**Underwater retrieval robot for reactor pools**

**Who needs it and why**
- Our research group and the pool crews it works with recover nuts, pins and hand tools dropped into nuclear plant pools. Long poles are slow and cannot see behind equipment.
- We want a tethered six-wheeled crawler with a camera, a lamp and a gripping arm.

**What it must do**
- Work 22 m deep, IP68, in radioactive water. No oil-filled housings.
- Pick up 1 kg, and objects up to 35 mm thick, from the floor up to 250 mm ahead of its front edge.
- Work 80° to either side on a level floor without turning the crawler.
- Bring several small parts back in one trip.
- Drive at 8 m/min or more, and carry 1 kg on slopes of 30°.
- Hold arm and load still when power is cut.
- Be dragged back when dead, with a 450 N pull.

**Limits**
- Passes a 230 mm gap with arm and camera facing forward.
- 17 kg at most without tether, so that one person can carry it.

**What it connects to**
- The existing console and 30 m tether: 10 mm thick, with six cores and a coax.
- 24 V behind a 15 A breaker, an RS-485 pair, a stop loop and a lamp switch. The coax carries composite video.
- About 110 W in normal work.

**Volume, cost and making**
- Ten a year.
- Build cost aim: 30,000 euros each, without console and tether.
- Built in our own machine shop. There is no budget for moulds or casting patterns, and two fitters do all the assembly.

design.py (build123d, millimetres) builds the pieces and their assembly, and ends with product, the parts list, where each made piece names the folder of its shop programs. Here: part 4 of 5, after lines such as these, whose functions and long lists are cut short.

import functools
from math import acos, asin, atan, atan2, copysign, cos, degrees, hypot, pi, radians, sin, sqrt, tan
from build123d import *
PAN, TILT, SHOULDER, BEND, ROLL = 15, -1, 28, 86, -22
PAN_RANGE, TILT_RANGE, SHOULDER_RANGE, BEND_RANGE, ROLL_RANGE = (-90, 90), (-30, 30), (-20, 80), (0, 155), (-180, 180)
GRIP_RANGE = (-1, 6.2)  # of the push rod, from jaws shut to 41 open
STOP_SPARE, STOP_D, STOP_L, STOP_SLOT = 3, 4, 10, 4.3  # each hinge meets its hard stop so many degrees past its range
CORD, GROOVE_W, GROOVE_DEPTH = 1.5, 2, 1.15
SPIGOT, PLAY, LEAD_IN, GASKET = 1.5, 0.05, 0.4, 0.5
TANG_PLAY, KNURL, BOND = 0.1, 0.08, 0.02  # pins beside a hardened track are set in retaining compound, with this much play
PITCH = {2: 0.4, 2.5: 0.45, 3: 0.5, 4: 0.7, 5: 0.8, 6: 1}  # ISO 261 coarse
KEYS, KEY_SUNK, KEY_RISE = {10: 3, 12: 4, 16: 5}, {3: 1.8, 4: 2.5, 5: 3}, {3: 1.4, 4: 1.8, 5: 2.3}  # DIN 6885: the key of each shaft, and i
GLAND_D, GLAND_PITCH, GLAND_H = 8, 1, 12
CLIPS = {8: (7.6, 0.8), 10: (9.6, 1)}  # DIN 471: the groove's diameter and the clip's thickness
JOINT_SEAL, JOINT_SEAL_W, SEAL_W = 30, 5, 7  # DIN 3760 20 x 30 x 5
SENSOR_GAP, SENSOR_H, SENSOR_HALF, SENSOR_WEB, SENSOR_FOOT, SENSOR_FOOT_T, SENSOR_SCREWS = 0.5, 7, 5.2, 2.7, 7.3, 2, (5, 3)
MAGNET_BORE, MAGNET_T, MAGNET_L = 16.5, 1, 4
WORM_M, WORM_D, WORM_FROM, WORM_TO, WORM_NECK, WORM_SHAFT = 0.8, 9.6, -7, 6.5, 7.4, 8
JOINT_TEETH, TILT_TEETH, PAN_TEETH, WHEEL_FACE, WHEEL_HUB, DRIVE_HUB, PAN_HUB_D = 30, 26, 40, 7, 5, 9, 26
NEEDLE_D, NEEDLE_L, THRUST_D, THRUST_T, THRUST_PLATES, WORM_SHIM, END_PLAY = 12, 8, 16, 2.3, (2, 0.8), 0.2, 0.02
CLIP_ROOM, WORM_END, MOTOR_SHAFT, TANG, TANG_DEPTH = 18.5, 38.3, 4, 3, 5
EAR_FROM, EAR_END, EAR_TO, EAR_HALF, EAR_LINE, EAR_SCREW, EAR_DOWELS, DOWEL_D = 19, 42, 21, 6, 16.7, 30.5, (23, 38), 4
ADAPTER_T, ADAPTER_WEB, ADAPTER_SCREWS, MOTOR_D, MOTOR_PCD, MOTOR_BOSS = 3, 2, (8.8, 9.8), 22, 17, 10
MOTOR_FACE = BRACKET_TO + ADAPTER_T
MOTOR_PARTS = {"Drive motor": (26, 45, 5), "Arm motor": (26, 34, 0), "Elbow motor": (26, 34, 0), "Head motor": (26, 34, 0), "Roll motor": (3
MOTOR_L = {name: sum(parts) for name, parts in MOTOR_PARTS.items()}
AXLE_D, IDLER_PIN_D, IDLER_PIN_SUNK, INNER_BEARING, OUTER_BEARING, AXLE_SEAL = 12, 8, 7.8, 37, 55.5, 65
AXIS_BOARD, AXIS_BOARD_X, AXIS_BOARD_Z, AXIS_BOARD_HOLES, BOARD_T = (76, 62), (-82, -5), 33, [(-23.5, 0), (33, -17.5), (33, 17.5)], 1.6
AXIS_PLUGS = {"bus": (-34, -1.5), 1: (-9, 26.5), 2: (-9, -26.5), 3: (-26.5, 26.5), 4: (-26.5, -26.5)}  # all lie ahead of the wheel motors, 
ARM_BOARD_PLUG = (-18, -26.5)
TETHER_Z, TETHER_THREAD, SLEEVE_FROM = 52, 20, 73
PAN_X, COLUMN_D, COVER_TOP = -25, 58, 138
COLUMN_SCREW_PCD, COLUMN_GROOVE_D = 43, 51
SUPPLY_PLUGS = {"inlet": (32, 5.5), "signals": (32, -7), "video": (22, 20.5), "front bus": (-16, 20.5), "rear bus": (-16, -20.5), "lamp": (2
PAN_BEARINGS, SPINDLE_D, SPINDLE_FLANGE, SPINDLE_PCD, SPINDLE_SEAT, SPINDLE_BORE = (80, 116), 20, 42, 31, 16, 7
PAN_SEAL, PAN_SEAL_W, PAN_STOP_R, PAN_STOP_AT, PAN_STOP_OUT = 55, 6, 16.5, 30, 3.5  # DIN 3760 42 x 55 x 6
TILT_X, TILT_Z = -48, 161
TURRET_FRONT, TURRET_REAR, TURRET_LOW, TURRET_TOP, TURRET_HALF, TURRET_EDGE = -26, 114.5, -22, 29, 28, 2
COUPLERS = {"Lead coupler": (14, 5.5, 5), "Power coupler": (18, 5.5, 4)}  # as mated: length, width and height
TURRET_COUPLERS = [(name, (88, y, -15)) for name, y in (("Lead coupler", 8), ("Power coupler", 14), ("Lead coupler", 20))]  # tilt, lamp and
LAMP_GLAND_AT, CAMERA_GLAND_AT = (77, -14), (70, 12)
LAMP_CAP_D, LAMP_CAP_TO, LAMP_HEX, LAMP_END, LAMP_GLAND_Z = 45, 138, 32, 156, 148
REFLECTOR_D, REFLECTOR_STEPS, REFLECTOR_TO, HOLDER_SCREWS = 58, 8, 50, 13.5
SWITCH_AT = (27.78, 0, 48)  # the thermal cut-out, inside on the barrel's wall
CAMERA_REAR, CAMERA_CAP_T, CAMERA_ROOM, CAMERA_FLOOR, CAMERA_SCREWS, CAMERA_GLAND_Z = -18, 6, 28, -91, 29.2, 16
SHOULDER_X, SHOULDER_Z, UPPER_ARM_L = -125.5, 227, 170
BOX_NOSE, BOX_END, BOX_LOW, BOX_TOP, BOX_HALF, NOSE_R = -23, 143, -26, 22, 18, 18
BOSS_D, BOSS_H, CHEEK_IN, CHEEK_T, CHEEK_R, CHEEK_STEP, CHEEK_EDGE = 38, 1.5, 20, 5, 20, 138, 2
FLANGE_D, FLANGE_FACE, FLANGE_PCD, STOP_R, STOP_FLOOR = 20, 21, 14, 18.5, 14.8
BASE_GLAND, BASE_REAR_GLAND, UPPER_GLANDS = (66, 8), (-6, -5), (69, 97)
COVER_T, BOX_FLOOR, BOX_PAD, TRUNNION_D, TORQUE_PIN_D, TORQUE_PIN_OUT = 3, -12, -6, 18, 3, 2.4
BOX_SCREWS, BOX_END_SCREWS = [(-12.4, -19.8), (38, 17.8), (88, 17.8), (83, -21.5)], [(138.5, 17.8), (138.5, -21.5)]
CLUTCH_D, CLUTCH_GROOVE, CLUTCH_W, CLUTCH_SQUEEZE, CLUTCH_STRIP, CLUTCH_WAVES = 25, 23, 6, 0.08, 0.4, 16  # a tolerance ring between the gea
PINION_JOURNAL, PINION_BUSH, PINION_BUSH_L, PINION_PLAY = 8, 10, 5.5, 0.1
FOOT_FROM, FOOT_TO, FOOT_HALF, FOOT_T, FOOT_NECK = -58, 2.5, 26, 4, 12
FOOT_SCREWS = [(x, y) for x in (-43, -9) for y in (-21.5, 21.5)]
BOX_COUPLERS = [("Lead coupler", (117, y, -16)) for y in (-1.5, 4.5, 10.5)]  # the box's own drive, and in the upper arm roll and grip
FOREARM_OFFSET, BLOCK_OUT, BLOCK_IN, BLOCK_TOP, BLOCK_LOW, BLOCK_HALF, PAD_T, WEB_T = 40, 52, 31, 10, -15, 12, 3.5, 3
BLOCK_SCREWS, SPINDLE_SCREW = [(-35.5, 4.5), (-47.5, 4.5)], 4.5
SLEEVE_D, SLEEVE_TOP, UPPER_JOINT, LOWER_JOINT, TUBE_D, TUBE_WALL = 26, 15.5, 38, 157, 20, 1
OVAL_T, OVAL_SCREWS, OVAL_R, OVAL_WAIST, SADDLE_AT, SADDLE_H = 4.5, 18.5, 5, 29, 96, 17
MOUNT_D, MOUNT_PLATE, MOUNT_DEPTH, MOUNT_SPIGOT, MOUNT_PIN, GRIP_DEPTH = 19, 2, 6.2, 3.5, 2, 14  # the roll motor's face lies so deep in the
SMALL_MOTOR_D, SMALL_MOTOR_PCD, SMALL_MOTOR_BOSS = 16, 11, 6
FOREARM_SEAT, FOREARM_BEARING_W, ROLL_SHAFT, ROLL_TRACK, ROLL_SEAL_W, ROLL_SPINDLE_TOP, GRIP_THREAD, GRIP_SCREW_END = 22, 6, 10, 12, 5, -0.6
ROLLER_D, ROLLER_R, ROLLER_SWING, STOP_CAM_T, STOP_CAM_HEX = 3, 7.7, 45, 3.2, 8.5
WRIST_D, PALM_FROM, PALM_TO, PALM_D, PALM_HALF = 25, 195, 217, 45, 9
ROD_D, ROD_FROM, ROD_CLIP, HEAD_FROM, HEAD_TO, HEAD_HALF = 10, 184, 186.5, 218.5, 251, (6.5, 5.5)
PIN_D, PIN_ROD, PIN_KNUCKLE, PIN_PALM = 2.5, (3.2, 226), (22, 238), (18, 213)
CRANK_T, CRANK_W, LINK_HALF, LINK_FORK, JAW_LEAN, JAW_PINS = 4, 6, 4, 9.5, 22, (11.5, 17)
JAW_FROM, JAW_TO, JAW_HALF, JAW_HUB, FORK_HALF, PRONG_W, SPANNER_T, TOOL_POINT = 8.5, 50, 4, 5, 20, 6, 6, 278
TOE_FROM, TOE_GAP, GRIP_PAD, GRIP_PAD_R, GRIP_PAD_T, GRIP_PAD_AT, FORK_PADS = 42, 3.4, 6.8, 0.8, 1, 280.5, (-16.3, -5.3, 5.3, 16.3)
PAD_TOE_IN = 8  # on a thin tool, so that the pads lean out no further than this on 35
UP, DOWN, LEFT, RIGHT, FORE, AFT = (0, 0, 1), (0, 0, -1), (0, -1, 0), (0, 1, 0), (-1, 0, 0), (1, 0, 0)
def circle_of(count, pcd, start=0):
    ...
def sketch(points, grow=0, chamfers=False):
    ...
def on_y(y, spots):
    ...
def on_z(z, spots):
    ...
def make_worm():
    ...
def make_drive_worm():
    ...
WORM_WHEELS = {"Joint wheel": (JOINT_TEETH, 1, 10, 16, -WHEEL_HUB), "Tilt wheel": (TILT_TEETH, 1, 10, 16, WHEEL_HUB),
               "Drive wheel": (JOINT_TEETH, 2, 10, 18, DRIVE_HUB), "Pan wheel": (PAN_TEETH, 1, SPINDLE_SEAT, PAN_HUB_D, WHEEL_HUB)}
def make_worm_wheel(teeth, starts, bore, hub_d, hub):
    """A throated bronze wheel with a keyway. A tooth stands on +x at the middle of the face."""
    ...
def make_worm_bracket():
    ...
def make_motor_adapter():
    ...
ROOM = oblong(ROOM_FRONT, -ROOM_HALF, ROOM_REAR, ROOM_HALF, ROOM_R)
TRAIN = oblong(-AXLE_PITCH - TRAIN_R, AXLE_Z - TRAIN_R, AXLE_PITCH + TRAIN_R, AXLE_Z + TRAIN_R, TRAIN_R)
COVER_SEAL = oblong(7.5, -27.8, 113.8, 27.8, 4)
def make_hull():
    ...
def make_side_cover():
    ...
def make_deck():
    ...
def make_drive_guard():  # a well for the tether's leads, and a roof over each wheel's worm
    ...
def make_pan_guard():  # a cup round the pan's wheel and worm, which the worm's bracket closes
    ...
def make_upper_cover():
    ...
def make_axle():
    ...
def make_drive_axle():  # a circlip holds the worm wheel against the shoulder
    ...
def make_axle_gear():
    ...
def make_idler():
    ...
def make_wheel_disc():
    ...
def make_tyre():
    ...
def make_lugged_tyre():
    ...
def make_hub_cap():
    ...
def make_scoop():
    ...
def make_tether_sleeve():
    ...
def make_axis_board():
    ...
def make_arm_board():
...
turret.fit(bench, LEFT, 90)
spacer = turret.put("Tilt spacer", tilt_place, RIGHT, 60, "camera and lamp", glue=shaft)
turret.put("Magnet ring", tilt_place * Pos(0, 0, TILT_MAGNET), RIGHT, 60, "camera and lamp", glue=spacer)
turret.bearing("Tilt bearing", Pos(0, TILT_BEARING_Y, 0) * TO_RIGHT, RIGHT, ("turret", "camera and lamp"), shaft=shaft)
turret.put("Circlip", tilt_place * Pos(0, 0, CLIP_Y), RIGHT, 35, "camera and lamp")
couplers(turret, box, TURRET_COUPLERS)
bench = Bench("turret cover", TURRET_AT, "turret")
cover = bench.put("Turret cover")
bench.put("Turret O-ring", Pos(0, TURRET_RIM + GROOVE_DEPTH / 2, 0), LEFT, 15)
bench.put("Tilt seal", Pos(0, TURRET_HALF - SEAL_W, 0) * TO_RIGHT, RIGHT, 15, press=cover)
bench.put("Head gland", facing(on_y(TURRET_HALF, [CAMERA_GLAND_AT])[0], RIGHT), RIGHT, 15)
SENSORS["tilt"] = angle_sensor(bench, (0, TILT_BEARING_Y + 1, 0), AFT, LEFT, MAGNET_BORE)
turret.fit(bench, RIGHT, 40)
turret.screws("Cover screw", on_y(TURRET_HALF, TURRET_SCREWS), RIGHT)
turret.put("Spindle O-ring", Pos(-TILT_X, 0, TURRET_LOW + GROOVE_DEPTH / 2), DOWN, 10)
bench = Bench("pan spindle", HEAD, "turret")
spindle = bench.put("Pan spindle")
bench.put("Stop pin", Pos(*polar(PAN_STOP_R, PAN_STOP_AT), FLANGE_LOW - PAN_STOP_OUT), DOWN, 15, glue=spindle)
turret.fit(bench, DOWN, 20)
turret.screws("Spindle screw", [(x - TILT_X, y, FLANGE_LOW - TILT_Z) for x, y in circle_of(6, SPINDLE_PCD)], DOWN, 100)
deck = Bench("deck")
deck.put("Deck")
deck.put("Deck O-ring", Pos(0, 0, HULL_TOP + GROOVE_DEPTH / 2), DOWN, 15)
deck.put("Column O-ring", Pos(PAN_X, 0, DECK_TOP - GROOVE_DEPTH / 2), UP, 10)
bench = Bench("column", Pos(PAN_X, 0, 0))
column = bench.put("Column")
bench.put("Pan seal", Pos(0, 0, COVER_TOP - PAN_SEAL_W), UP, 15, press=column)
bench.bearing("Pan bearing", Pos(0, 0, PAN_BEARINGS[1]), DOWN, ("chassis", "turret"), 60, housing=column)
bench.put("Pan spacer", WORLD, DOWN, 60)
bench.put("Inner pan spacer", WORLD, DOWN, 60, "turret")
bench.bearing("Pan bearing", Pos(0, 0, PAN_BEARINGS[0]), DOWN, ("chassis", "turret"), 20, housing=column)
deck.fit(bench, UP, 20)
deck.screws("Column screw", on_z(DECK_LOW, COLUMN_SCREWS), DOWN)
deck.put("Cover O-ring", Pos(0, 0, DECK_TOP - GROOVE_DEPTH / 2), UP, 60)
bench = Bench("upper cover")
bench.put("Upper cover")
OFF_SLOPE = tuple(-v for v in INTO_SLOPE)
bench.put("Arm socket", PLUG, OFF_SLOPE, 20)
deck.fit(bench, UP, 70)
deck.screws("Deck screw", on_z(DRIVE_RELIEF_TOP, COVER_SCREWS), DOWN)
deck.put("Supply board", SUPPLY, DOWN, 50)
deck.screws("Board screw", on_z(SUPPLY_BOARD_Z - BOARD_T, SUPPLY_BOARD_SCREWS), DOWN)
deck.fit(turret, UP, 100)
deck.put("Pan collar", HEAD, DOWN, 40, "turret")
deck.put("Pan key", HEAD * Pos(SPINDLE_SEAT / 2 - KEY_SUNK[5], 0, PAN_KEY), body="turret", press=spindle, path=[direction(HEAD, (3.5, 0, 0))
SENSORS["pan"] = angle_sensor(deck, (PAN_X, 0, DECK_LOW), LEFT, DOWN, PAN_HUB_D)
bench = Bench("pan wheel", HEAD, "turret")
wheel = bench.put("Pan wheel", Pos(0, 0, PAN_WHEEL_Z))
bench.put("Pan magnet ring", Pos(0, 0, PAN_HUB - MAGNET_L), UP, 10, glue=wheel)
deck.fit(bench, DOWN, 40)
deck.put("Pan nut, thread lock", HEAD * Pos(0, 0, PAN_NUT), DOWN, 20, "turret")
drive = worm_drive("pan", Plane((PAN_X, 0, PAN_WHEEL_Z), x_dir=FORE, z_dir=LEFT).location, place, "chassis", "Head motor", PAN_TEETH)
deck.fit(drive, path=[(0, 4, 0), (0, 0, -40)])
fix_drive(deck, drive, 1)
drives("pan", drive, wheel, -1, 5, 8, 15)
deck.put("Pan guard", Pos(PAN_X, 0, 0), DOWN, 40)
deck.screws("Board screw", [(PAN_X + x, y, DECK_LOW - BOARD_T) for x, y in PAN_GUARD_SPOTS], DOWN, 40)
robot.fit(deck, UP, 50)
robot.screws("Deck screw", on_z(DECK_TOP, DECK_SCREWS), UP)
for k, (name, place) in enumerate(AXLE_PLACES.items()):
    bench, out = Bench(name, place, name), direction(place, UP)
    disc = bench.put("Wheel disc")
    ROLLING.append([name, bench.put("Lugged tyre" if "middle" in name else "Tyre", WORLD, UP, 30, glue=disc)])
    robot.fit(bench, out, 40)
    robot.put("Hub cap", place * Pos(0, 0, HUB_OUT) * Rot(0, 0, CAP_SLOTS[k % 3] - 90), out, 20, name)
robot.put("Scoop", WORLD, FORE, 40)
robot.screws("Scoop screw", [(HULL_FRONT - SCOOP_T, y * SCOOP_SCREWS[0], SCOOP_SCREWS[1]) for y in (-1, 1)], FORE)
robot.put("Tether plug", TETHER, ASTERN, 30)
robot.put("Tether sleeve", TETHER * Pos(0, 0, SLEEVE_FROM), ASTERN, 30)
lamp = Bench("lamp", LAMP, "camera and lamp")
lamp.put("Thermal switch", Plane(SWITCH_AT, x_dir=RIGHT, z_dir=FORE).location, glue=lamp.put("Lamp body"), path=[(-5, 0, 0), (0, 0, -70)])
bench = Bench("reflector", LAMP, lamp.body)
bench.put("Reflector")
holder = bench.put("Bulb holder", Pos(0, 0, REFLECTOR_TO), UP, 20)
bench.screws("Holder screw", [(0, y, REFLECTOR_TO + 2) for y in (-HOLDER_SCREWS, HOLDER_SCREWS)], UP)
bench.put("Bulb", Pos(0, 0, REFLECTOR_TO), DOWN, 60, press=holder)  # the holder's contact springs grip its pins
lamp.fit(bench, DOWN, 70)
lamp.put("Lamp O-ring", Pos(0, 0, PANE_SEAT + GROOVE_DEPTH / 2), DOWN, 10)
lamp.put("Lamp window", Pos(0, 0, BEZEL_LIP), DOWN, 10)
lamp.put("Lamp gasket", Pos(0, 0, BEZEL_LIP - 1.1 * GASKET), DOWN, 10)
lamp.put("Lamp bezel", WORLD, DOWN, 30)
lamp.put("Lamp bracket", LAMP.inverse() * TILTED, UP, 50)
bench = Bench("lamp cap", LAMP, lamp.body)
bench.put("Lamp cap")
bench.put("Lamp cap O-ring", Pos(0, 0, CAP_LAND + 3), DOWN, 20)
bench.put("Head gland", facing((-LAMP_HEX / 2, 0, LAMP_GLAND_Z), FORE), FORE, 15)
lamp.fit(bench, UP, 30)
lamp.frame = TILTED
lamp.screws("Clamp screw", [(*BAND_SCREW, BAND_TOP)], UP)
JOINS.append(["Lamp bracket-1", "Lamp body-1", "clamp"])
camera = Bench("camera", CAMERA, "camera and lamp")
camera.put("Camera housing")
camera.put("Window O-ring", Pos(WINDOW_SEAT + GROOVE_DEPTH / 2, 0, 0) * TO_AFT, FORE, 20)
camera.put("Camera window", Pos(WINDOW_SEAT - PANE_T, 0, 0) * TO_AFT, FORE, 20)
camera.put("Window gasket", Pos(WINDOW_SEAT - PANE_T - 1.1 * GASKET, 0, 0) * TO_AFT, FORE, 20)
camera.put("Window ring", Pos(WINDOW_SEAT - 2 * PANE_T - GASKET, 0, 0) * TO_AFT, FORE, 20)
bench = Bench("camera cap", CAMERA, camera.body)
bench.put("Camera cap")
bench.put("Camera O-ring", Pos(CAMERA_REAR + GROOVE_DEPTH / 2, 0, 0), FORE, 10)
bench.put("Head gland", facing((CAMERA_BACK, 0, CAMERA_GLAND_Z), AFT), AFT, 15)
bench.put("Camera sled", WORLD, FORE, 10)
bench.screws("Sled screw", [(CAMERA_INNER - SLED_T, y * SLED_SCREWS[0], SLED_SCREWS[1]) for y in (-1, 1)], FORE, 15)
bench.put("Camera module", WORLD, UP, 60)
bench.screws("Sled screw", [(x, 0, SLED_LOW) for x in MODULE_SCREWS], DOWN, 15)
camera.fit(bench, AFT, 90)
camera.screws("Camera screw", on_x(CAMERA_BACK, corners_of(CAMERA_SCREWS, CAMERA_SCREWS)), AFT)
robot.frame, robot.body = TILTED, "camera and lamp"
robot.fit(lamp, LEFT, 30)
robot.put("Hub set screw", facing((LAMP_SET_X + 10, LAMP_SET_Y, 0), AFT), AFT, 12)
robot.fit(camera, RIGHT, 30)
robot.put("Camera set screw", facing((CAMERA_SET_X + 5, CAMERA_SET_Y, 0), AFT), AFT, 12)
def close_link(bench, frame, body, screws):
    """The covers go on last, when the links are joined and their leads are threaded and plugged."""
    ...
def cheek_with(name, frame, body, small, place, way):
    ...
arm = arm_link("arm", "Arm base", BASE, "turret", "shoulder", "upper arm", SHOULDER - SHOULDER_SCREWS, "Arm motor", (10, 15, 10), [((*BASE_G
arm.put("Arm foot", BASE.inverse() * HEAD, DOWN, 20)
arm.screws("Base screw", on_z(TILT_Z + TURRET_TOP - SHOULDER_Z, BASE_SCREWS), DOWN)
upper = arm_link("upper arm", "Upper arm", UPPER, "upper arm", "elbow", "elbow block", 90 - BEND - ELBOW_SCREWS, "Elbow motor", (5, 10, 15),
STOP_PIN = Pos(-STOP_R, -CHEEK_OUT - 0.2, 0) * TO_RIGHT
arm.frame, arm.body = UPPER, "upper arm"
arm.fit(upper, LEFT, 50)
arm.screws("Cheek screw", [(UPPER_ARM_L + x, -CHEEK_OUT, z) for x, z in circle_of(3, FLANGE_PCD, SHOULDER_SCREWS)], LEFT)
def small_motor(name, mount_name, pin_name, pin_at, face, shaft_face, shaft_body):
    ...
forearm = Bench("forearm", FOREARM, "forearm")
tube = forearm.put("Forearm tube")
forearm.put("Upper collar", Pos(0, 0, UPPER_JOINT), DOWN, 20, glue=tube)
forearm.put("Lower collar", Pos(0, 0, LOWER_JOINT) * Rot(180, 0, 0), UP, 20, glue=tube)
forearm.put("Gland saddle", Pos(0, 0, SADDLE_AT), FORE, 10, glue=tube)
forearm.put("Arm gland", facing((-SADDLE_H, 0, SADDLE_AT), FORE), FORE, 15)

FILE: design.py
# No plug and no slack lies in the tube. Each motor comes with a long flat lead, which is pushed out through the gland first and drawn on as the motor slides in; both lie in the 1 mm round the roll motor.
ROLL_FACE, GRIP_FACE = Pos(0, 0, UPPER_JOINT + MOUNT_DEPTH) * Rot(0, 180, 0), Pos(0, 0, LOWER_JOINT + GRIP_DEPTH) * Rot(0, 0, 180)
bench, _, grip_motor = small_motor("Grip motor", "Grip mount", "Grip mount pin", (8.25, 0, -GRIP_DEPTH - MOUNT_PIN), GRIP_FACE, FOREARM * GRIP_FACE, "lead screw")
forearm.fit(bench, UP, 65)
bench, roll_mount, roll_motor = small_motor("Roll motor", "Motor mount", "Mount pin", (7.8, 0, MOUNT_DEPTH - MOUNT_PIN), ROLL_FACE, BLOCK_AXIS * ROLL_FACE, "elbow block")
forearm.fit(bench, DOWN, 80)

bench, on_block = Bench("roll sleeve", FOREARM, "forearm"), FOREARM.inverse() * BLOCK_AXIS
sleeve = bench.put("Roll sleeve")
for z in ROLL_BEARINGS:
    bench.bearing("Roll bearing", Pos(0, 0, z), UP, ("forearm", "elbow block"), 25, housing=sleeve)
JOINS.append([bench.put("Roll spindle", on_block, DOWN, 45, "elbow block"), roll_motor[1], "glue"])
bench.put("Stop cam", on_block * Pos(0, 0, STOP_CAM), UP, 15, "elbow block")
roller = bench.put("Stop roller", on_block * Pos(ROLLER_R, 0, STOP_CAM + 0.1), UP, 10, "stop roller")
bench.put("Roll nut", on_block * Pos(0, 0, ROLL_NUT), UP, 10, "elbow block")
bench.put("Roll seal", Pos(0, 0, SLEEVE_TOP + 6 - ROLL_SEAL_W), DOWN, 30, press=sleeve)
bench.put("Flange O-ring", Pos(0, 0, UPPER_JOINT - GROOVE_DEPTH / 2), UP, 15)
forearm.fit(bench, DOWN, 20)
forearm.screws("Flange screw", on_z(UPPER_JOINT - OVAL_T, OVAL_SPOTS), DOWN, 15)
joint("stop roller", "elbow block", "stop roller", BLOCK_AXIS * Pos(0, 0, STOP_CAM), UP, (-ROLLER_SWING, ROLLER_SWING))
FOLLOWERS = [{"joint": "stop roller", "between": [roller, roll_mount], "pushed": True}]

gripper = Bench("gripper", FOREARM, "forearm")
wrist = gripper.put("Wrist")
for z in ROD_BUSHES:
    if z > ROD_BUSHES[0]:
        gripper.put("Rod O-ring", Pos(0, 0, z - GROOVE_W / 2), UP, 30)
    gripper.put("Rod bush", Pos(0, 0, z), UP, 30, press=wrist)  # pressed to its depth with a stepped mandrel
gripper.put("Rod wiper", Pos(0, 0, WIPER_AT), UP, 10, press=wrist)
rod = gripper.put("Push rod", WORLD, UP, 45, "push rod")
gripper.put("Circlip", Pos(0, 0, ROD_CLIP), DOWN, 40, "push rod")
bench = Bench("lead screw", FOREARM, "lead screw")
screw = bench.put("Lead screw")
bench.bearing("Grip bearing", Pos(0, 0, GRIP_BEARING), UP, ("forearm", "lead screw"), shaft=screw)
bench.put("Circlip", Pos(0, 0, GRIP_CLIP), UP, 35)
gripper.fit(bench, DOWN, 45)
gripper.put("Flange O-ring", Pos(0, 0, LOWER_JOINT + GROOVE_DEPTH / 2), DOWN, 15)
joint("forearm roll", "elbow block", "forearm", FOREARM * Pos(0, 0, ROLL_BEARINGS[1]), UP, about_pose(ROLL_RANGE, ROLL))
joint("grip", "forearm", "push rod", FOREARM * Pos(0, 0, HEAD_FROM), UP, GRIP_RANGE, "slide")
joint("lead screw", "forearm", "lead screw", FOREARM * Pos(0, 0, GRIP_BEARING), UP)
COUPLES.append({"follows": "lead screw", "drive": "grip", "ratio": -360 / PITCH[GRIP_THREAD], "between": [screw, rod]})
DRIVES += [{"joint": "forearm roll", "by": roll_motor, "rated": 0.6, "peak": 0.9, "speed": 30}, {"joint": "grip", "by": grip_motor, "rated": 350, "peak": 400, "speed": 1}]
for which, turn, jaw_name, pads in (("outer", 0, "Single jaw", [0]), ("inner", 180, "Forked jaw", FORK_PADS)):
    gripper.frame = half = FOREARM * Rot(0, 0, turn)
    finger, link = which + " finger", which + " link"
    at_rod, at_knuckle, at_palm = (Pos(x, 0, z) for x, z in (PIN_ROD, PIN_KNUCKLE, PIN_PALM))
    bench = Bench(finger, half * at_knuckle * Rot(0, -JAW_LEAN, 0), finger)
    bench.put("Bell crank")
    blade = bench.put(jaw_name, WORLD, UP, 20)
    for z in JAW_PINS:
        bench.put("Jaw pin", Pos(0, -JAW_HUB, z) * TO_RIGHT, LEFT, 30, press=blade)
    for y in pads:
        bench.put("Grip pad", bench.frame.inverse() * half * Pos(PAD_FACE, y, GRIP_PAD_AT) * Rot(0, -PAD_TOE_IN, 0) * TO_AFT, FORE, 5, glue=blade)
    gripper.fit(bench, AFT, 20)
    gripper.put("Jaw pin", at_rod * Pos(0, -JAW_HUB, 0) * TO_RIGHT, LEFT, 20, "push rod", press=rod)
    strut = gripper.put("Finger link", at_palm * Rot(0, degrees(asin((PIN_KNUCKLE[0] - PIN_PALM[0]) / LINK_L)), 0), AFT, 20, link)
    gripper.put("Knuckle pin", at_knuckle * Pos(0, -LINK_HALF, 0) * TO_RIGHT, LEFT, 20, link, press=strut)
    gripper.put("Palm pin", at_palm * Pos(0, -PALM_HALF, 0) * TO_RIGHT, LEFT, 25, press=wrist)
    joint(finger, "push rod", finger, half * at_rod, RIGHT)
    joint(link, "forearm", link, half * at_palm, RIGHT)
    LOOPS.append({"between": [finger, link], "at": point(half * at_knuckle), "axis": direction(half, RIGHT)})
forearm.fit(gripper, UP, 30)
forearm.screws("Flange screw", on_z(LOWER_JOINT - OVAL_T, OVAL_SPOTS), DOWN, 15)
forearm.frame, forearm.body = ELBOW, "elbow block"
forearm.put("Elbow block", WORLD, UP, 25)
forearm.screws("Spindle cross screw", [(-BLOCK_OUT, 0, -SPINDLE_SCREW)], FORE)
forearm.fit(cheek_with("Left elbow cheek", ELBOW, "elbow block", "Stop pin", STOP_PIN, LEFT), LEFT, 20)
forearm.screws("Cheek screw", on_y(-BLOCK_HALF - PAD_T, BLOCK_SCREWS), LEFT)
arm.frame, arm.body = ELBOW, "elbow block"
arm.fit(forearm, LEFT, 50)
arm.screws("Cheek screw", on_y(-CHEEK_OUT, circle_of(3, FLANGE_PCD, ELBOW_SCREWS)), LEFT)
close_link(arm, BASE, "turret", BOX_SCREWS + BOX_END_SCREWS)
close_link(arm, UPPER, "upper arm", BOX_SCREWS)
arm.fit(cheek_with("Shoulder cheek", UPPER, "upper arm", "Cheek bush", Pos(UPPER_ARM_L, CHEEK_IN, 0) * TO_RIGHT, LEFT), RIGHT, 20)
arm.screws("Long cheek screw", on_y(CHEEK_OUT, BOX_END_SCREWS), RIGHT)
arm.frame, arm.body = ELBOW, "elbow block"
arm.fit(cheek_with("Right elbow cheek", ELBOW, "elbow block", "Cheek bush", Pos(0, CHEEK_IN, 0) * TO_RIGHT, LEFT), RIGHT, 20)
arm.screws("Cheek screw", on_y(BLOCK_HALF + PAD_T, BLOCK_SCREWS), RIGHT)

robot.frame, robot.body = HEAD, "turret"
robot.fit(arm, UP, 60)
robot.screws("Foot screw", on_z(TILT_Z + TURRET_TOP + FOOT_T, FOOT_SCREWS), UP, 12)
robot.frame, robot.body = WORLD, "chassis"
robot.put("Arm plug", PLUG, OFF_SLOPE, 20)
robot.frame, robot.body = FOREARM, "spanner"
robot.put("Spanner", WORLD, UP, 40)
joint("spanner", "forearm", "spanner", FOREARM * Pos(0, 0, TOOL_POINT), UP, (0, 50), "slide", loose=True)
ORDER += robot.steps


# ======================================================================== Pieces

AL, STAINLESS, BRONZE, ALLOY_STEEL = "aluminium 6061-T6", "stainless steel 316", "phosphor bronze", "alloy steel 42CrMo4"
SHAFT_STEEL, GEAR_STEEL, BEARING_STEEL = "stainless steel 420", "case-hardening steel 16MnCr5", "bearing steel 100Cr6"  # the 420 is bought quenched and tempered
BLACK, DARK, BRIGHT, MIRROR, PLAIN = "#15181f anodised aluminium", "#23272e anodised aluminium", "polished stainless steel", "polished aluminium", "aluminium"
ANODISED = "#c4c7cc anodised aluminium"  # where aluminium lies on bronze or steel, the coat parts the two
PIECES = {}


def threads_of(shape):
    """The threads of a piece, from its features."""
    listed = [{k: f[k] for k in ("male", "d", "pitch", "from", "to")} for f in shape.features if f["kind"] == "thread"]
    return listed + [{"male": False, "d": f["d"], "pitch": f["pitch"], "from": f["at"], "to": [a + w * f["depth"] for a, w in zip(f["at"], f["way"])]} for f in shape.features if f["kind"] == "tap"]


def made(name, shape, material, finish, **facts):
    PIECES[name] = {"folder": name.lower().replace(" ", "_"), "material": material, "finish": finish, **facts}
    if threads := threads_of(shape):
        PIECES[name]["threads"] = threads
    return [place * shape for place in COPIES[name]]


def bought(name, shape, order_as, **facts):
    PIECES[name] = {"bought": order_as, **facts}
    if threads := threads_of(shape) if hasattr(shape, "features") and facts else []:
        PIECES[name]["threads"] = threads
    return [place * shape for place in COPIES[name]]


def screw_of(name, standard, d, length):
    make = {"ISO4762": make_cap_screw, "ISO10642": make_flat_screw, "ISO7380": make_button_screw, "ISO4026": make_set_screw}[standard]
    return bought(name, make(d, length), f"{standard} M{d}x{length}", finish="stainless steel")


def pin_of(name, d, length, **facts):
    return bought(name, make_pin(d, length), f"ISO2338 {d}x{length}", **facts)


def knurled_pin_of(name, d, length):
    return bought(name, make_knurled_pin(d, length), f"end-knurled pin {d} x {length}, hardened", material=SHAFT_STEEL, finish="stainless steel")


def race_of(name, size):
    make = make_inner_ring if "inner" in name else make_outer_ring
    if size == "71900":
        return bought(name, make(size), "angular contact ball bearing 71900 AC, 10 x 22 x 6, for pairing with light preload", material=BEARING_STEEL, finish="steel")
    return bought(name, make(size), "BEARING " + size)


def clip_of(name, d):
    return bought(name, make_circlip(d), f"circlip DIN 471 {d} x {CLIPS[d][1]}, stainless", material="stainless spring steel 301", finish="stainless steel", flexible=True)


def wheel_of(name):
    teeth, starts, bore, hub_d, hub = WORM_WHEELS[name]
    order_as = (f"throated worm wheel, CuSn12, module {WORM_M}, {teeth} teeth, for a {starts}-start worm of {WORM_D}; face {WHEEL_FACE}, one hub {hub_d} x {abs(hub)}, "
                f"{WHEEL_FACE + abs(hub)} long in all; bore {bore} H7 with keyway {KEYS[bore]} to DIN 6885")
    return bought(name, make_worm_wheel(*WORM_WHEELS[name]), order_as, material=BRONZE, finish="bronze")


def clutch_ring_of(name, low, high):
    return bought(name, make_clutch_ring(), f"torque-limiting tolerance ring {CLUTCH_GROOVE} x {CLUTCH_D} x {CLUTCH_W}, slipping at {low} to {high} N m", material="spring steel", finish="steel", flexible=True)


def magnet_of(name, bore):
    outside = bore + 2 * MAGNET_T
    return bought(name, make_ring(bore + 2 * BOND, outside, MAGNET_L), f"encoder ring {bore} x {outside} x {MAGNET_L}, NdFeB bonded in PA12, magnetised across", material="PA12", finish="black plastic", grams=round(0.08 * bore, 1))


def seal_of(name, *size):
    return bought(name, make_lip_seal(*size), "double-lip rotary pressure seal {} x {} x {}, 0.5 MPa, EPDM".format(*size), material="rubber EPDM", finish="black rubber")


def o_ring_of(name, bore):
    return bought(name, make_o_ring(bore), f"ORING {bore}x{CORD}", material="rubber EPDM")


def laid_ring_of(name, points, axis):
    bore = round(sketch(points, GROOVE_W / 2).face().outer_wire().length / pi - CORD)
    return bought(name, laid_ring(points, axis), f"EPDM O-ring {bore} x {CORD}, laid in a shaped groove", material="rubber EPDM", finish="black rubber")


def key_of(name, size, length, material=STAINLESS):
    return bought(name, make_key(size, length), f"parallel key DIN 6885 A {size} x {size} x {length}", material=material, finish="stainless steel")


# Output of a head at its rated torque and speed; the worm stage follows.
MOTORS = {"Drive motor": (MOTOR_D, 160, "DC motor 22 mm 24 V 25 W with EMI filter, planetary gearhead 19:1 and encoder, 0.45 N m at 430 rpm"),
          "Arm motor": (MOTOR_D, 120, "DC motor 22 mm 24 V 9 W with EMI filter and planetary gearhead 44:1, 0.42 N m at 145 rpm"),
          "Elbow motor": (MOTOR_D, 120, "DC motor 22 mm 24 V 9 W with EMI filter and planetary gearhead 28:1, 0.26 N m at 235 rpm"),
          "Head motor": (MOTOR_D, 120, "DC motor 22 mm 24 V 6 W with EMI filter and planetary gearhead 44:1, 0.4 N m at 100 rpm"),
          "Roll motor": (SMALL_MOTOR_D, 62, "DC motor 16 mm 24 V 3 W with EMI filter, planetary gearhead 1024:1, encoder and 600 mm flat lead, 0.6 N m at 6 rpm"),
          "Grip motor": (SMALL_MOTOR_D, 56, "DC motor 16 mm 24 V 3 W with EMI filter, planetary gearhead 84:1, encoder and 600 mm flat lead, 0.2 N m at 80 rpm")}


def motor_of(name):
    unit = name.removesuffix(" shaft")
    d, grams, order_as = MOTORS[unit]
    large, order_as = d == MOTOR_D, f"{order_as}, {MOTOR_L[unit]} long, shaft {MOTOR_SHAFT} with two flats"
    if name != unit:
        return bought(name, make_motor_shaft((MOTOR_FACE - WORM_END if large else TANG_GAP) + TANG_DEPTH - 0.5), order_as, material=SHAFT_STEEL, finish="steel", grams=1.2)
    shape = make_motor_case(d, MOTOR_PARTS[unit], *((MOTOR_BOSS, MOTOR_PCD, 3, 0) if large else (SMALL_MOTOR_BOSS, SMALL_MOTOR_PCD, 2, 90)))
    return bought(name, shape, order_as, material="stainless steel 303", finish="steel", grams=grams)


# ======================================================================== Cables


def lead(d, finish, *legs):
    """legs: (body, frame, points); a point may be followed by the cable's direction there."""
    through = [[body, point(frame, p[:3]), *([direction(frame, p[3])] if len(p) > 3 else [])] for body, frame, points in legs for p in points]
    return {"d": d, "finish": finish, "through": through}


def plug(board, spot, high=8):
    """The leg of a lead that stands on a board's socket."""
    return "chassis", board, [(*spot, BOARD_T + high)]


def motor_tail(body, motor, side):
    """The leg of a lead that ends on the side of a motor's tail; side is a way square to the worm."""
    return body, MOTOR_ENDS[motor], [tuple(Vector(-1, 0, 0) + Vector(side) * (MOTOR_D / 2 - 1.5))]


def sensor(body, axis, spot):
    """The leg of a lead that starts on the foot of an angle sensor."""
    return body, SENSORS[axis], [(*spot, SENSOR_FOOT_T / 2)]


def through_spindle(spot):
    """Up the pan spindle's bore, which leaves the lead 90 mm to twist in."""
    return ("chassis", Pos(PAN_X, 0, 0), [(*spot, PAN_NUT, UP)]), ("turret", HEAD, [(*spot, TURRET_Z + 4, UP)])


def coupler(body, frame, which, end, way):
    """The leg of a lead at the front (-1) or rear (1) end of an in-line coupler."""
    (length, _, height), (x, y, z) = COUPLERS[which[0]], which[1]
    return body, frame, [(x + end * length / 2, y, z + height / 2, way)]


def under_deck(socket, *points):
    """From a socket of the supply board, on through points in the hull."""
    return ("chassis", SUPPLY, [(*SUPPLY_PLUGS[socket], BOARD_T + 8)]), ("chassis", WORLD, list(points))

def from_tether(y, *points):
    """From the tether's socket, in an S through the well of the drive guard."""
    return ("chassis", TETHER, [(0, 0.7 * y, -15, DOWN)]), ("chassis", WORLD, [(109, y, 40, FORE), (101, y, 48, UP), (109, y, 56, AFT), (122, y, 56, AFT), (130, y, 64, UP), (122, y, 72, FORE), (104, y, 72, FORE), *points])


def through_bay(side):
    """Down between the wheel motors, and in a hairpin under one of them through its clip."""
    return [(43, side * 12, 80), (41, side * 5, 63, DOWN), (57, side * 6, 46, AFT), (69, side * 18.5, 46, (0, side, 0)), (57, side * 31, 47, FORE), (42, side * 31, 47, FORE), (16, side * 19, 51), (-10, side * 15, 48)]


def box_drive(body, frame, axis):
    """The motor and the sensor of an arm box, to their coupler. The sensor's lead is bonded along the corner of the room, under the gears."""
    to_coupler = coupler(body, frame, BOX_COUPLERS[0], 1, FORE)
    return [lead(1.2, LOOM, (body, MOTOR_ENDS[axis], [(0, 0, 0, AFT)]), (body, frame, [(132, -1.5, 1), (132, -1.5, -9)]), to_coupler),
            lead(1.2, LOOM, sensor(body, axis, (4.5, SENSOR_HALF)),
                 (body, frame, [(-11.5, -6.7, 12), (0, -6.7, 17.2, AFT), (25, -6.7, 17.2, AFT), (33, -6.7, 12.8), (38, -6.7, 11.5), (42, -6.7, 12.6), (50, -6.7, 17.2, AFT), (72, -7, 17.2, AFT),
                                (88, -10, 11, AFT), (102, -10, 15, AFT), (124, -10, 15, AFT), (135, -8, 4, DOWN), (134, -3, -9)]), to_coupler)]


CLEAR, LOOM, POWER = "#ded6dc plastic", "grey plastic", "red plastic"
FRONT_BOARD, REAR_BOARD = AXIS_BOARDS
TILT_WAY, LAMP_WAY, CAMERA_WAY = circle_of(3, 3.6, 180)
SADDLE_LEAD = -TUBE_D / 2 - 0.5  # the forearm lead's polyurethane tube runs on past its gland, and lines the saddle

# Rails. The console feeds 24 V through the tether, behind a 15 A breaker. From the socket two cores of 1.5 mm2 go to an XT30 plug on the supply board, and pass its 10 A fuse and a surge clamp;
#   with the leads crossed a diode in each of the relay's coil and the logic rail keeps all off. Stop loop, lamp switch and RS-485 pair have a lead of their own. All at once draw 8.6 A.
#   Motor rails, 24 V, through the 16 A stop relay, whose coil the console's stop button feeds. Crawler and head: 5.1 A at most, fused at 6.3, on three 3 A contacts and three cores of 0.25 mm2 a pole,
#   to the axis board in front. Arm: 1.6 A at most, fused at 2, on two contacts and cores a pole, to the arm board behind it.
#   Logic rail, 24 V 0.3 A, fused at 1 A: taken ahead of the relay, so that controllers and sensors work on through a stop. Each of the two boards makes 5 V from it, and the supply board 12 V for the camera.
#   Lamp, 24 V 1.5 A, fused at 2 A, slow-blow for the cold filament: switched by a MOSFET from the console's lamp core, through cores of 0.34 mm2, a 3 A coupler and a thermal cut-out.
#   The RS-485 pair goes to both boards and to the camera, for its zoom and focus; the video returns by the tether's coax.
# Drivers. Each motor has a bridge that limits its current, and so holds its drive to the peak torque.
#   Axis board, DRV8871: 1 right and 2 left wheels, 2.1 A, each with its encoder in a six-core lead (0.34 mm2 for the motor); 3 pan, 0.5 A, and 4 tilt, 0.4 A, each with its angle sensor in a five-core lead.
#   Arm board: shoulder 0.64 A and elbow 0.78 A by DRV8871, each with its angle sensor; roll 0.06 A and grip 0.14 A by DRV8870 and a sense resistor, each with its encoder.
#   There are no brakes: the single-start worms and the grip's screw lock themselves, the roll is held by its gearhead, and the wheels' worms let the robot be towed.
# Arm harness. 16 cores, on 16 of the arm socket's 19 pins: 1 and 2 shoulder motor, 3 its angle, 4 and 5 elbow motor, 6 its angle, 7 and 8 roll motor, 9 and 10 its encoder, 11 and 12 grip motor,
#   13 and 14 its encoder, 15 the arm board's 5 V, 16 ground. Motor cores are 0.14 mm2, the others 0.08. Cores 15 and 16 have a crimped splice in the base (into two) and in the upper arm (into three).
#   Five cores end in the base's coupler, and 13 run on uncut to the three of the upper arm: elbow 5 poles, roll 6, grip 6. These take the forearm motors' own leads. No coupler but the lamp's carries over 0.8 A.
# Threading. The outside leads are 5 mm polyurethane tubes over loose cores, and end in their glands, on a support sleeve. Cores pass glands and spindle with bare crimp contacts of 1 mm,
#   while the covers are off, and are clicked into their couplers' housings afterwards.
# Reference. Nothing moves at power-up. Pan, tilt, shoulder and elbow read their angles from absolute sensors, whose zero is taught once at the works. Roll and grip count from their encoders;
#   the arm board watches the logic rail, and when that drops a capacitor holds it up for 0.1 s while it stores both counts. They are run to their stops only on the operator's command, with the jaws empty.
# Between their glands the outside leads are 240 long at the shoulder, 285 at elbow and roll, 115 at the lamp and 96 at the camera, which is slack for each whole range.
# The leads between deck and hull have about 80 mm to spare, so that the deck can be lifted and unplugged. Clips and the guard's well hold these loops low and inside the deck's O-ring, and all three worms are covered.
CABLES = [
    lead(10, "#b8c4d2 plastic", ("chassis", TETHER, [(0, 0, 45, UP), (0, 0, SLEEVE_FROM + 110, UP)]), ("chassis", WORLD, [(400, 0, 70), (470, 0, 18), (540, 0, 5, AFT)])),
    lead(5, CLEAR, ("chassis", PLUG, [(0, 0, 20, UP), (0, 0, 52, UP)]), ("chassis", WORLD, [(150, 0, 189), (158, 0, 215), (146, 0, 240), (111, 0, 249)]),
         ("turret", WORLD, [(74, 2, 243), (37, 4, 230)]), ("turret", BASE, [(BOX_END + GLAND_H, *BASE_REAR_GLAND, FORE), (BOX_END - 3, *BASE_REAR_GLAND, FORE)])),
    lead(5, CLEAR, ("turret", BASE, [(*BASE_GLAND, BOX_TOP - 3, UP), (*BASE_GLAND, BOX_TOP + GLAND_H, UP)]), ("turret", HEAD, [(-66, 3, 278), (-93, -18, 277), (-119, -27, 258), (-144, -38, 235)]),
         ("upper arm", HEAD, [(-174, -38, 214), (-208, -29, 206), (-215, -8, 213)]), ("upper arm", UPPER, [(UPPER_GLANDS[1], 0, BOX_LOW - GLAND_H, UP), (UPPER_GLANDS[1], 0, BOX_LOW + 3, UP)])),
    lead(5, CLEAR, ("upper arm", UPPER, [(UPPER_GLANDS[0], 0, BOX_LOW + 3, DOWN), (UPPER_GLANDS[0], 0, BOX_LOW - GLAND_H, DOWN)]), ("upper arm", HEAD, [(-239, -10, 211), (-255, -29, 183), (-279, -56, 171)]),
         ("elbow block", HEAD, [(-312, -62, 156), (-333, -35, 164)]), ("forearm", HEAD, [(-334, -6, 183), (-324, 14, 206)]), ("forearm", FOREARM, [(-SADDLE_H - GLAND_H, 0, SADDLE_AT, AFT), (SADDLE_LEAD, 0, SADDLE_AT, AFT)])),
    lead(5, CLEAR, ("turret", TURRET_AT, [(*LAMP_GLAND_AT, TURRET_TOP - 7, UP), (*LAMP_GLAND_AT, TURRET_TOP + 9, UP), (75.5, -16, 57), (69, -26.5, 67)]),
         ("camera and lamp", TILTED, [(55, -53, 66), (49, -63.5, 56.5), (45, -66, 41)]), ("camera and lamp", LAMP, [(-LAMP_HEX / 2 - 9, 0, LAMP_GLAND_Z, AFT), (-8, 0, LAMP_GLAND_Z, AFT)])),
    lead(5, CLEAR, ("turret", TURRET_AT, [(CAMERA_GLAND_AT[0], TURRET_HALF - 7.5, CAMERA_GLAND_AT[1], RIGHT), (CAMERA_GLAND_AT[0], TURRET_HALF + 9, CAMERA_GLAND_AT[1], RIGHT), (64, 60, 10), (42, 70, 10)]),
         ("camera and lamp", CAMERA, [(18, 3, 15), (CAMERA_BACK + 9, 0, CAMERA_GLAND_Z, FORE), (-30, 0, CAMERA_GLAND_Z, FORE)])),
    # Inside the hull
    *(lead(2.2, POWER, *from_tether(y), plug(SUPPLY, (SUPPLY_PLUGS["inlet"][0], -y), 17)) for y in (-8, -3)),
    lead(2, LOOM, *from_tether(7, (95, 7, 79)), plug(SUPPLY, SUPPLY_PLUGS["signals"])),
    lead(2, LOOM, *from_tether(2.5, (95, 1, 73), (87, -4, 78), (84, -14, 82)), plug(SUPPLY, SUPPLY_PLUGS["video"])),
    lead(3.5, POWER, *under_deck("front bus", *through_bay(-1), (-60, -12, 47), (-104, -6, 49)), plug(FRONT_BOARD, AXIS_PLUGS["bus"])),
    lead(3, POWER, *under_deck("rear bus", *through_bay(1), (-32, 6, 48)), plug(REAR_BOARD, AXIS_PLUGS["bus"])),
    lead(4, LOOM, ("chassis", PLUG, [(0, 0, -8, DOWN)]), ("chassis", WORLD, [(76, 0, 117), (34, 0, 118), (16, 0, 102), (16, 0, 76, DOWN), (22, 3, 55), (37, 11, 40), (52, 13, 34, AFT), (65, 0, 33, LEFT),
                                                                             (52, -13, 34, FORE), (36, -12, 42), (12, -12, 45), (-12, -22, 53)]), plug(REAR_BOARD, ARM_BOARD_PLUG)),
    *(lead(3, LOOM, plug(FRONT_BOARD, AXIS_PLUGS[k]), ("chassis", WORLD, [(-80, 27 * sign, 48), (-45, 32 * sign, 48), (-14, 31 * sign, 48)]), motor_tail("chassis", side, (0, sign, 0)))
      for k, side, sign in ((1, "right", 1), (2, "left", -1))),
    lead(2, LOOM, plug(FRONT_BOARD, AXIS_PLUGS[3]), ("chassis", WORLD, [(-107, 19, 49), (-92, 2, 50), (-66, -9, 52), (-54, -20, 55, LEFT), (-65, -31, 59.5, FORE), (-74, -31, 59.5, FORE), (-98, -26, 61), (-119, -8, 64)]), motor_tail("chassis", "pan", UP)),
    lead(1.2, LOOM, sensor("chassis", "pan", (SENSOR_FOOT, 0)), ("chassis", WORLD, [(-29, -28, 75), (-42, -30, 75), (-70, -26, 72), (-94, -15, 58), (-104, 12, 49)]), plug(FRONT_BOARD, AXIS_PLUGS[3])),
    lead(2.2, LOOM, plug(FRONT_BOARD, AXIS_PLUGS[4]), ("chassis", WORLD, [(-101, -29, 52), (-75, -31, 56.5, AFT), (-65, -31, 56.5, AFT), (-54, -23, 62), (-60, -13, 66), (-76, -9, 64, FORE), (-86, -6, 54, DOWN), (-76, -3, 44, AFT), (-36, -2, 44, AFT)]), *through_spindle(TILT_WAY),
         ("turret", TURRET_AT, [(56, 6, -8), (68, 8, -8)]), coupler("turret", TURRET_AT, TURRET_COUPLERS[0], -1, AFT)),
    lead(2.6, POWER, *under_deck("lamp", (79, 17, 83), (66, 5, 79), (56, 0, 64), (40, -1, 50), (0, -6, 44), (-14, -5, 44, FORE)), *through_spindle(LAMP_WAY),
         ("turret", TURRET_AT, [(54, 5, -6), (67, 13, -7)]), coupler("turret", TURRET_AT, TURRET_COUPLERS[1], -1, AFT)),
    lead(2.5, LOOM, *under_deck("camera", (28, 0, 76, DOWN), (26, 5, 60), (14, 8, 48), (0, 11, 44), (-17, 10, 44)), *through_spindle(CAMERA_WAY),
         ("turret", TURRET_AT, [(54, 10, -8), (67, 19, -8)]), coupler("turret", TURRET_AT, TURRET_COUPLERS[2], -1, AFT)),
    # Inside the turret, the lamp and the arm
    lead(1.2, LOOM, coupler("turret", TURRET_AT, TURRET_COUPLERS[0], 1, AFT), ("turret", TURRET_AT, [(104, 8, -7, UP)]), motor_tail("turret", "tilt", LEFT)),
    lead(1.2, LOOM, sensor("turret", "tilt", (SENSOR_FOOT, 0)), ("turret", TURRET_AT, [(34, 13, 1), (70, 10, 0), (96, 10, -2, AFT), (101, 9, -7, DOWN)]), coupler("turret", TURRET_AT, TURRET_COUPLERS[0], 1, FORE)),
    lead(2.6, POWER, coupler("turret", TURRET_AT, TURRET_COUPLERS[1], 1, AFT), ("turret", TURRET_AT, [(106, 14, -4, UP), (98, 12, 5), (84, 7, 11.5), (78, -6, 14.7), (*LAMP_GLAND_AT, TURRET_TOP - 7, UP)])),
    lead(2, LOOM, coupler("turret", TURRET_AT, TURRET_COUPLERS[2], 1, AFT), ("turret", TURRET_AT, [(104, 20, -4, UP), (97, 19, 5), (80, 12, 12, FORE), (CAMERA_GLAND_AT[0], TURRET_HALF - 7.5, CAMERA_GLAND_AT[1], RIGHT)])),
    lead(1.5, POWER, ("camera and lamp", LAMP, [(-8, 0, LAMP_GLAND_Z, AFT), (0, 0, LAMP_GLAND_Z - 12, DOWN), (-3, 0, REFLECTOR_TO + 10, DOWN)])),
    lead(1.5, POWER, ("camera and lamp", LAMP, [(-8, 0, LAMP_GLAND_Z, AFT), (3, 0, LAMP_GLAND_Z - 12, DOWN), (21, 2, REFLECTOR_TO + 20), (26, 2, SWITCH_AT[2] + 7.5, DOWN)])),
    lead(1.5, POWER, ("camera and lamp", LAMP, [(26, -2, SWITCH_AT[2] + 7.5, UP), (14, -2, REFLECTOR_TO + 20, FORE), (3, -2, REFLECTOR_TO + 10, DOWN)])),
    *box_drive("turret", BASE, "shoulder"),
    lead(1.5, LOOM, ("turret", BASE, [(BOX_END - 3, *BASE_REAR_GLAND, FORE), (130, 0, -10), (114, 7, -13), (99, 10, -15, FORE), (93, 4, -16, LEFT), (99, -1.5, -15, AFT)]), coupler("turret", BASE, BOX_COUPLERS[0], -1, AFT)),
    lead(2.8, LOOM, ("turret", BASE, [(BOX_END - 3, *BASE_REAR_GLAND, FORE), (128, 2, -7), (114, 10, -9), (97, 11.6, -7), (83, 11.7, 0), (70, 10.5, 8), (*BASE_GLAND, BOX_TOP - 3, UP)])),
    *box_drive("upper arm", UPPER, "elbow"),
    *(lead(1.5, LOOM, ("upper arm", UPPER, [(UPPER_GLANDS[1], 0, BOX_LOW + 3, UP), (100, 0.4 * which[1][1], -16.5)]), coupler("upper arm", UPPER, which, -1, AFT)) for which in BOX_COUPLERS),
    *(lead(1.5, LOOM, coupler("upper arm", UPPER, which, 1, AFT), ("upper arm", UPPER, [(130, 0.5 * which[1][1] + 5.5, z / 2 - 7, UP), (124, 11.7, z, FORE), (106, 11.7, z - 1), (88, 10, z - 7), (75, 4, -15.5), (UPPER_GLANDS[0], 0, BOX_LOW + 3, DOWN)]))
      for which, z in zip(BOX_COUPLERS[1:], (-1, -3))),
    *(lead(0.6, LOOM, ("forearm", FOREARM, [(SADDLE_LEAD, 0.6 * y, SADDLE_AT, AFT), (-8.3, y, SADDLE_AT + 3, UP), (-8.3, y, z - 4, UP), (-6.3, 0.8 * y, z)]))
      for y, z in ((-1.8, UPPER_JOINT + MOUNT_DEPTH + MOTOR_L["Roll motor"] - 0.5), (1.8, LOWER_JOINT + GRIP_DEPTH - MOTOR_L["Grip motor"] + 2))),
]

if __name__ == "__main__":
    assembly = Compound(children=[
        *made("Hull", make_hull(), AL, DARK),  # Hull
        *made("Side cover", make_side_cover(), AL, DARK),  # Side cover
        *made("Deck", make_deck(), AL, "#6f747c anodised aluminium"),  # Deck
        *made("Upper cover", make_upper_cover(), STAINLESS, "#101821 polished stainless steel"),  # Upper cover
        *made("Axle", make_axle(), SHAFT_STEEL, "stainless steel"),  # Axle
        *made("Drive axle", make_drive_axle(), SHAFT_STEEL, "stainless steel"),  # Drive axle
        *made("Axle gear", make_axle_gear(), GEAR_STEEL, "blackened steel"),  # Axle gear
        *made("Idler", make_idler(), BRONZE, "bronze"),  # Idler
        *made("Wheel disc", make_wheel_disc(), AL, BLACK),  # Wheel disc
        *made("Tyre", make_tyre(), "TPU", "black rubber"),  # Tyre
        *made("Lugged tyre", make_lugged_tyre(), "TPU", "black rubber"),  # Lugged tyre
        *made("Hub cap", make_hub_cap(), STAINLESS, BRIGHT),  # Hub cap
        *made("Scoop", make_scoop(), STAINLESS, "stainless steel"),  # Scoop
        *made("Tether sleeve", make_tether_sleeve(), STAINLESS, "stainless steel"),  # Tether sleeve
        *made("Axis board", make_axis_board(), "FR4", "green"),  # Axis board
        *made("Arm board", make_arm_board(), "FR4", "green"),  # Arm board
        *made("Supply board", make_supply_board(), "FR4", "green"),  # Supply board
        *made("Drive guard", make_drive_guard(), "PA12", "white plastic"),  # Drive guard
        *made("Pan guard", make_pan_guard(), "PA12", "white plastic"),  # Pan guard
        *made("Worm bracket", make_worm_bracket(), AL, ANODISED),  # Worm bracket
        *made("Motor adapter", make_motor_adapter(), AL, ANODISED),  # Motor adapter
        *made("Worm", make_worm(), ALLOY_STEEL, "steel"),  # Worm
        *made("Drive worm", make_drive_worm(), ALLOY_STEEL, "steel"),  # Drive worm
        *made("Column", make_column(), STAINLESS, BRIGHT),  # Column
        *made("Pan spacer", make_pan_spacer(), AL, ANODISED),  # Pan spacer
        *made("Inner pan spacer", make_inner_pan_spacer(), AL, ANODISED),  # Inner pan spacer
        *made("Pan collar", make_pan_collar(), AL, ANODISED),  # Pan collar
        *made("Pan spindle", make_pan_spindle(), SHAFT_STEEL, "stainless steel"),  # Pan spindle
        *made("Turret", make_turret(), STAINLESS, BRIGHT),  # Turret
        *made("Turret cover", make_turret_cover(), STAINLESS, BRIGHT),  # Turret cover
        *made("Tilt shaft", make_tilt_shaft(), SHAFT_STEEL, "stainless steel"),  # Tilt shaft
        *made("Tilt spacer", make_tilt_spacer(), AL, ANODISED),  # Tilt spacer
        *made("Tilt collar", make_tilt_collar(), AL, ANODISED),  # Tilt collar
        *made("Lamp body", make_lamp_body(), AL, MIRROR),  # Lamp body
        *made("Lamp bezel", make_lamp_bezel(), AL, MIRROR),  # Lamp bezel
        *made("Lamp cap", make_lamp_cap(), AL, PLAIN),  # Lamp cap
        *made("Reflector", make_reflector(), AL, MIRROR),  # Reflector
        *made("Lamp bracket", make_lamp_bracket(), AL, PLAIN),  # Lamp bracket
        *made("Camera housing", make_camera_housing(), AL, MIRROR),  # Camera housing
        *made("Window ring", make_window_ring(), AL, MIRROR),  # Window ring
        *made("Camera cap", make_camera_cap(), AL, MIRROR),  # Camera cap
        *made("Camera sled", make_camera_sled(), "aluminium 5052-H32", PLAIN),  # Camera sled
        *made("Arm foot", make_arm_foot(), AL, BLACK),  # Arm foot
        *made("Arm base", make_arm_base(), AL, BLACK),  # Arm base
        *made("Upper arm", make_upper_arm(), AL, BLACK),  # Upper arm
        *made("Arm cover", make_arm_cover(), AL, BLACK),  # Arm cover
        *made("Joint shaft", make_joint_shaft(), SHAFT_STEEL, "stainless steel"),  # Joint shaft
        *made("Joint gear", make_joint_gear(), GEAR_STEEL, "blackened steel"),  # Joint gear
        *made("Clutch hub", make_clutch_hub(), ALLOY_STEEL, "steel"),  # Clutch hub
        *made("Pinion", make_pinion(), GEAR_STEEL, "steel"),  # Pinion
        *made("Shoulder cheek", make_shoulder_cheek(), AL, BLACK),  # Shoulder cheek
        *made("Left elbow cheek", make_left_elbow_cheek(), AL, BLACK),  # Left elbow cheek
        *made("Right elbow cheek", make_right_elbow_cheek(), AL, BLACK),  # Right elbow cheek
        *made("Elbow block", make_elbow_block(), AL, BLACK),  # Elbow block
        *made("Roll spindle", make_roll_spindle(), SHAFT_STEEL, "stainless steel"),  # Roll spindle
        *made("Roll sleeve", make_roll_sleeve(), AL, BLACK),  # Roll sleeve
        *made("Stop cam", make_stop_cam(), SHAFT_STEEL, "stainless steel"),  # Stop cam
        *made("Motor mount", make_motor_mount(), AL, ANODISED),  # Motor mount
        *made("Grip mount", make_grip_mount(), AL, ANODISED),  # Grip mount
        *made("Upper collar", make_upper_collar(), AL, BLACK),  # Upper collar
        *made("Lower collar", make_lower_collar(), AL, BLACK),  # Lower collar
        *made("Forearm tube", make_forearm_tube(), AL, BLACK),  # Forearm tube
        *made("Gland saddle", make_gland_saddle(), AL, BLACK),  # Gland saddle
        *made("Wrist", make_wrist(), AL, BLACK),  # Wrist
        *made("Lead screw", make_lead_screw(), BRONZE, "bronze"),  # Lead screw
        *made("Push rod", make_push_rod(), STAINLESS, BRIGHT),  # Push rod
        *made("Rod bush", make_rod_bush(), "acetal (POM)", "black plastic"),  # Rod bush
        *made("Bell crank", make_bell_crank(), STAINLESS, BRIGHT),  # Bell crank
        *made("Finger link", make_finger_link(), "aluminium 7075-T6", BLACK),  # Finger link
        *made("Single jaw", make_single_jaw(), "aluminium 7075-T6", BLACK),  # Single jaw
        *made("Forked jaw", make_forked_jaw(), "aluminium 7075-T6", BLACK),  # Forked jaw
        *made("Grip pad", make_grip_pad(), "rubber EPDM", "black rubber"),  # Grip pad
        *wheel_of("Joint wheel"),  # Joint wheel
        *wheel_of("Tilt wheel"),  # Tilt wheel
        *wheel_of("Drive wheel"),  # Drive wheel
        *wheel_of("Pan wheel"),  # Pan wheel
        *clutch_ring_of("Shoulder clutch ring", 16, 19),  # Shoulder clutch ring
        *clutch_ring_of("Elbow clutch ring", 10.5, 13),  # Elbow clutch ring
        *motor_of("Drive motor"),  # Drive motor
        *motor_of("Drive motor shaft"),  # Drive motor shaft
        *motor_of("Arm motor"),  # Arm motor
        *motor_of("Arm motor shaft"),  # Arm motor shaft
        *motor_of("Elbow motor"),  # Elbow motor
        *motor_of("Elbow motor shaft"),  # Elbow motor shaft
        *motor_of("Head motor"),  # Head motor
        *motor_of("Head motor shaft"),  # Head motor shaft
        *motor_of("Roll motor"),  # Roll motor
        *motor_of("Roll motor shaft"),  # Roll motor shaft
        *motor_of("Grip motor"),  # Grip motor
        *motor_of("Grip motor shaft"),  # Grip motor shaft
        *bought("Angle sensor", make_angle_sensor(), "off-axis absolute magnetic angle sensor, 5 V, 12 bit PWM output, potted, with three-core lead", material="PA6", finish="black plastic", grams=1),  # Angle sensor
        *magnet_of("Magnet ring", MAGNET_BORE),  # Magnet ring
        *magnet_of("Pan magnet ring", PAN_HUB_D),  # Pan magnet ring
        *race_of("Axle bearing outer ring", "6001"),  # Axle bearing outer ring
        *race_of("Axle bearing inner ring", "6001"),  # Axle bearing inner ring
        *race_of("Joint bearing outer ring", "6802"),  # Joint bearing outer ring
        *race_of("Joint bearing inner ring", "6802"),  # Joint bearing inner ring
        *race_of("Tilt bearing outer ring", "6800"),  # Tilt bearing outer ring
        *race_of("Tilt bearing inner ring", "6800"),  # Tilt bearing inner ring
        *race_of("Shaft bearing outer ring", "6801"),  # Shaft bearing outer ring
        *race_of("Shaft bearing inner ring", "6801"),  # Shaft bearing inner ring
        *race_of("Pan bearing outer ring", "6804"),  # Pan bearing outer ring
        *race_of("Pan bearing inner ring", "6804"),  # Pan bearing inner ring
        *race_of("Roll bearing outer ring", "71900"),  # Roll bearing outer ring
        *race_of("Roll bearing inner ring", "71900"),  # Roll bearing inner ring
        *race_of("Grip bearing outer ring", "6900"),  # Grip bearing outer ring
        *race_of("Grip bearing inner ring", "6900"),  # Grip bearing inner ring
        *bought("Needle bearing", make_ring(WORM_SHAFT + 0.02, NEEDLE_D, NEEDLE_L), "drawn cup needle roller bearing HK 0808, 8 x 12 x 8", material=BEARING_STEEL, finish="steel", grams=3),  # Needle bearing
        *bought("Thrust bearing", make_ring(WORM_SHAFT + 0.1, THRUST_D, THRUST_T), "needle thrust bearing AX 8 16, 8 x 16 x 2.3", material=BEARING_STEEL, finish="steel", grams=2),  # Thrust bearing
        *bought("Thick thrust plate", make_ring(WORM_SHAFT + PLAY, THRUST_D - 0.6, THRUST_PLATES[0]), "hardened thrust plate CP 2 8 16", material=BEARING_STEEL, finish="steel"),  # Thick thrust plate
        *bought("Thin thrust plate", make_ring(WORM_SHAFT + PLAY, THRUST_D - 0.6, THRUST_PLATES[1]), "hardened thrust plate CP 8 16", material=BEARING_STEEL, finish="steel"),  # Thin thrust plate
        *bought("Worm shim", make_ring(WORM_SHAFT + PLAY, 14, WORM_SHIM), "shim ring DIN 988 8 x 14, 0.1 to 0.3 as needed", material="spring steel", finish="steel"),  # Worm shim
        *bought("Stop roller", make_pin(ROLLER_D, ROLLER_D), "bearing roller 3 x 3", material=BEARING_STEEL, finish="steel"),  # Stop roller
        *bought("Pinion bush", make_bush(PINION_JOURNAL + 0.02, 15, PINION_BUSH_L), "flanged steel-backed PTFE plain bush 8 x 10 x 5.5", material=BRONZE, finish="bronze"),  # Pinion bush
        *bought("Cheek bush", make_bush(TRUNNION_D, 26, CHEEK_T + 1), "flanged polymer plain bush 18 x 20 x 6", material="acetal (POM)", finish="dark grey plastic"),  # Cheek bush
        *seal_of("Axle seal", AXLE_D, 22, 7),  # Axle seal
        *seal_of("Joint seal", FLANGE_D, JOINT_SEAL, JOINT_SEAL_W),  # Joint seal
        *seal_of("Tilt seal", 10, 22, SEAL_W),  # Tilt seal
        *seal_of("Roll seal", ROLL_TRACK, FOREARM_SEAT, ROLL_SEAL_W),  # Roll seal
        *seal_of("Pan seal", SPINDLE_FLANGE, PAN_SEAL, PAN_SEAL_W),  # Pan seal
        *bought("Rod wiper", make_rod_wiper(), "press-in rod wiper 10 x 14 x 3, EPDM", material="rubber EPDM", finish="black rubber"),  # Rod wiper
        *laid_ring_of("Side O-ring", TRAIN, "y"),  # Side O-ring
        *laid_ring_of("Deck O-ring", ROOM, "z"),  # Deck O-ring
        *laid_ring_of("Cover O-ring", COVER_SEAL, "z"),  # Cover O-ring
        *laid_ring_of("Turret O-ring", TURRET_ROOM, "y"),  # Turret O-ring
        *laid_ring_of("Camera O-ring", CAMERA_POCKET, "x"),  # Camera O-ring
        *laid_ring_of("Arm O-ring", BOX_ROOM, "y"),  # Arm O-ring
        *o_ring_of("Column O-ring", COLUMN_GROOVE_D + 0.5),  # Column O-ring
        *o_ring_of("Spindle O-ring", 36.5),  # Spindle O-ring
        *o_ring_of("Lamp O-ring", REFLECTOR_D),  # Lamp O-ring
        *o_ring_of("Lamp cap O-ring", 37.5),  # Lamp cap O-ring
        *o_ring_of("Window O-ring", 27.5),  # Window O-ring
        *o_ring_of("Flange O-ring", FOREARM_SEAT),  # Flange O-ring
        *o_ring_of("Rod O-ring", 9.5),  # Rod O-ring
        *key_of("Axle key", 4, 8, SHAFT_STEEL),  # Axle key
        *key_of("Joint key", 3, 10),  # Joint key
        *key_of("Long key", 3, 14),  # Long key
        *key_of("Pan key", KEYS[SPINDLE_SEAT], 12),  # Pan key
        *bought("Idler pin", make_pin(IDLER_PIN_D, 18), "dowel pin ISO 8734 8 x 18, C1 stainless, hardened and ground", material=SHAFT_STEEL, finish="stainless steel"),  # Idler pin
        *pin_of("Stop pin", STOP_D, STOP_L, material=STAINLESS, finish="stainless steel"),  # Stop pin
        *pin_of("Torque pin", TORQUE_PIN_D, 8, material=SHAFT_STEEL, finish="stainless steel"),  # Torque pin
        *pin_of("Mount pin", MOUNT_PIN, 3),  # Mount pin
        *pin_of("Grip mount pin", MOUNT_PIN, 2.5),  # Grip mount pin
        *knurled_pin_of("Bracket dowel", DOWEL_D, 18),  # Bracket dowel
        *knurled_pin_of("Jaw pin", PIN_D, 10),  # Jaw pin
        *knurled_pin_of("Knuckle pin", PIN_D, 8),  # Knuckle pin
        *knurled_pin_of("Palm pin", PIN_D, 2 * PALM_HALF),  # Palm pin
        *clip_of("Circlip", 10),  # Circlip
        *clip_of("Worm circlip", WORM_SHAFT),  # Worm circlip
        *bought("Roll nut", make_thin_nut(8), "ISO4035 M8x0.75", material=STAINLESS, finish="stainless steel"),  # Roll nut
        *bought("Pan nut, thread lock", make_thin_nut(16), "ISO4035 M16x1", material=STAINLESS, finish="stainless steel"),  # Pan nut, thread lock
        *bought("Shaft washer", make_ring(5.3, 15, SHAFT_WASHER_T), "large washer ISO 7093 M5", material="stainless steel 304", finish="steel"),  # Shaft washer
        *screw_of("Side screw", "ISO10642", 3, 10),  # Side screw
        *screw_of("Deck screw", "ISO10642", 4, 10),  # Deck screw
        *screw_of("Column screw", "ISO10642", 4, 12),  # Column screw
        *screw_of("Cover screw", "ISO10642", 3, 8),  # Cover screw
        *screw_of("Cheek screw", "ISO10642", 3, 8),  # Cheek screw
        *screw_of("Long cheek screw", "ISO10642", 3, 16),  # Long cheek screw
        *screw_of("Spindle screw", "ISO10642", 3, 14),  # Spindle screw
        *screw_of("Spindle cross screw", "ISO10642", 3, 16),  # Spindle cross screw
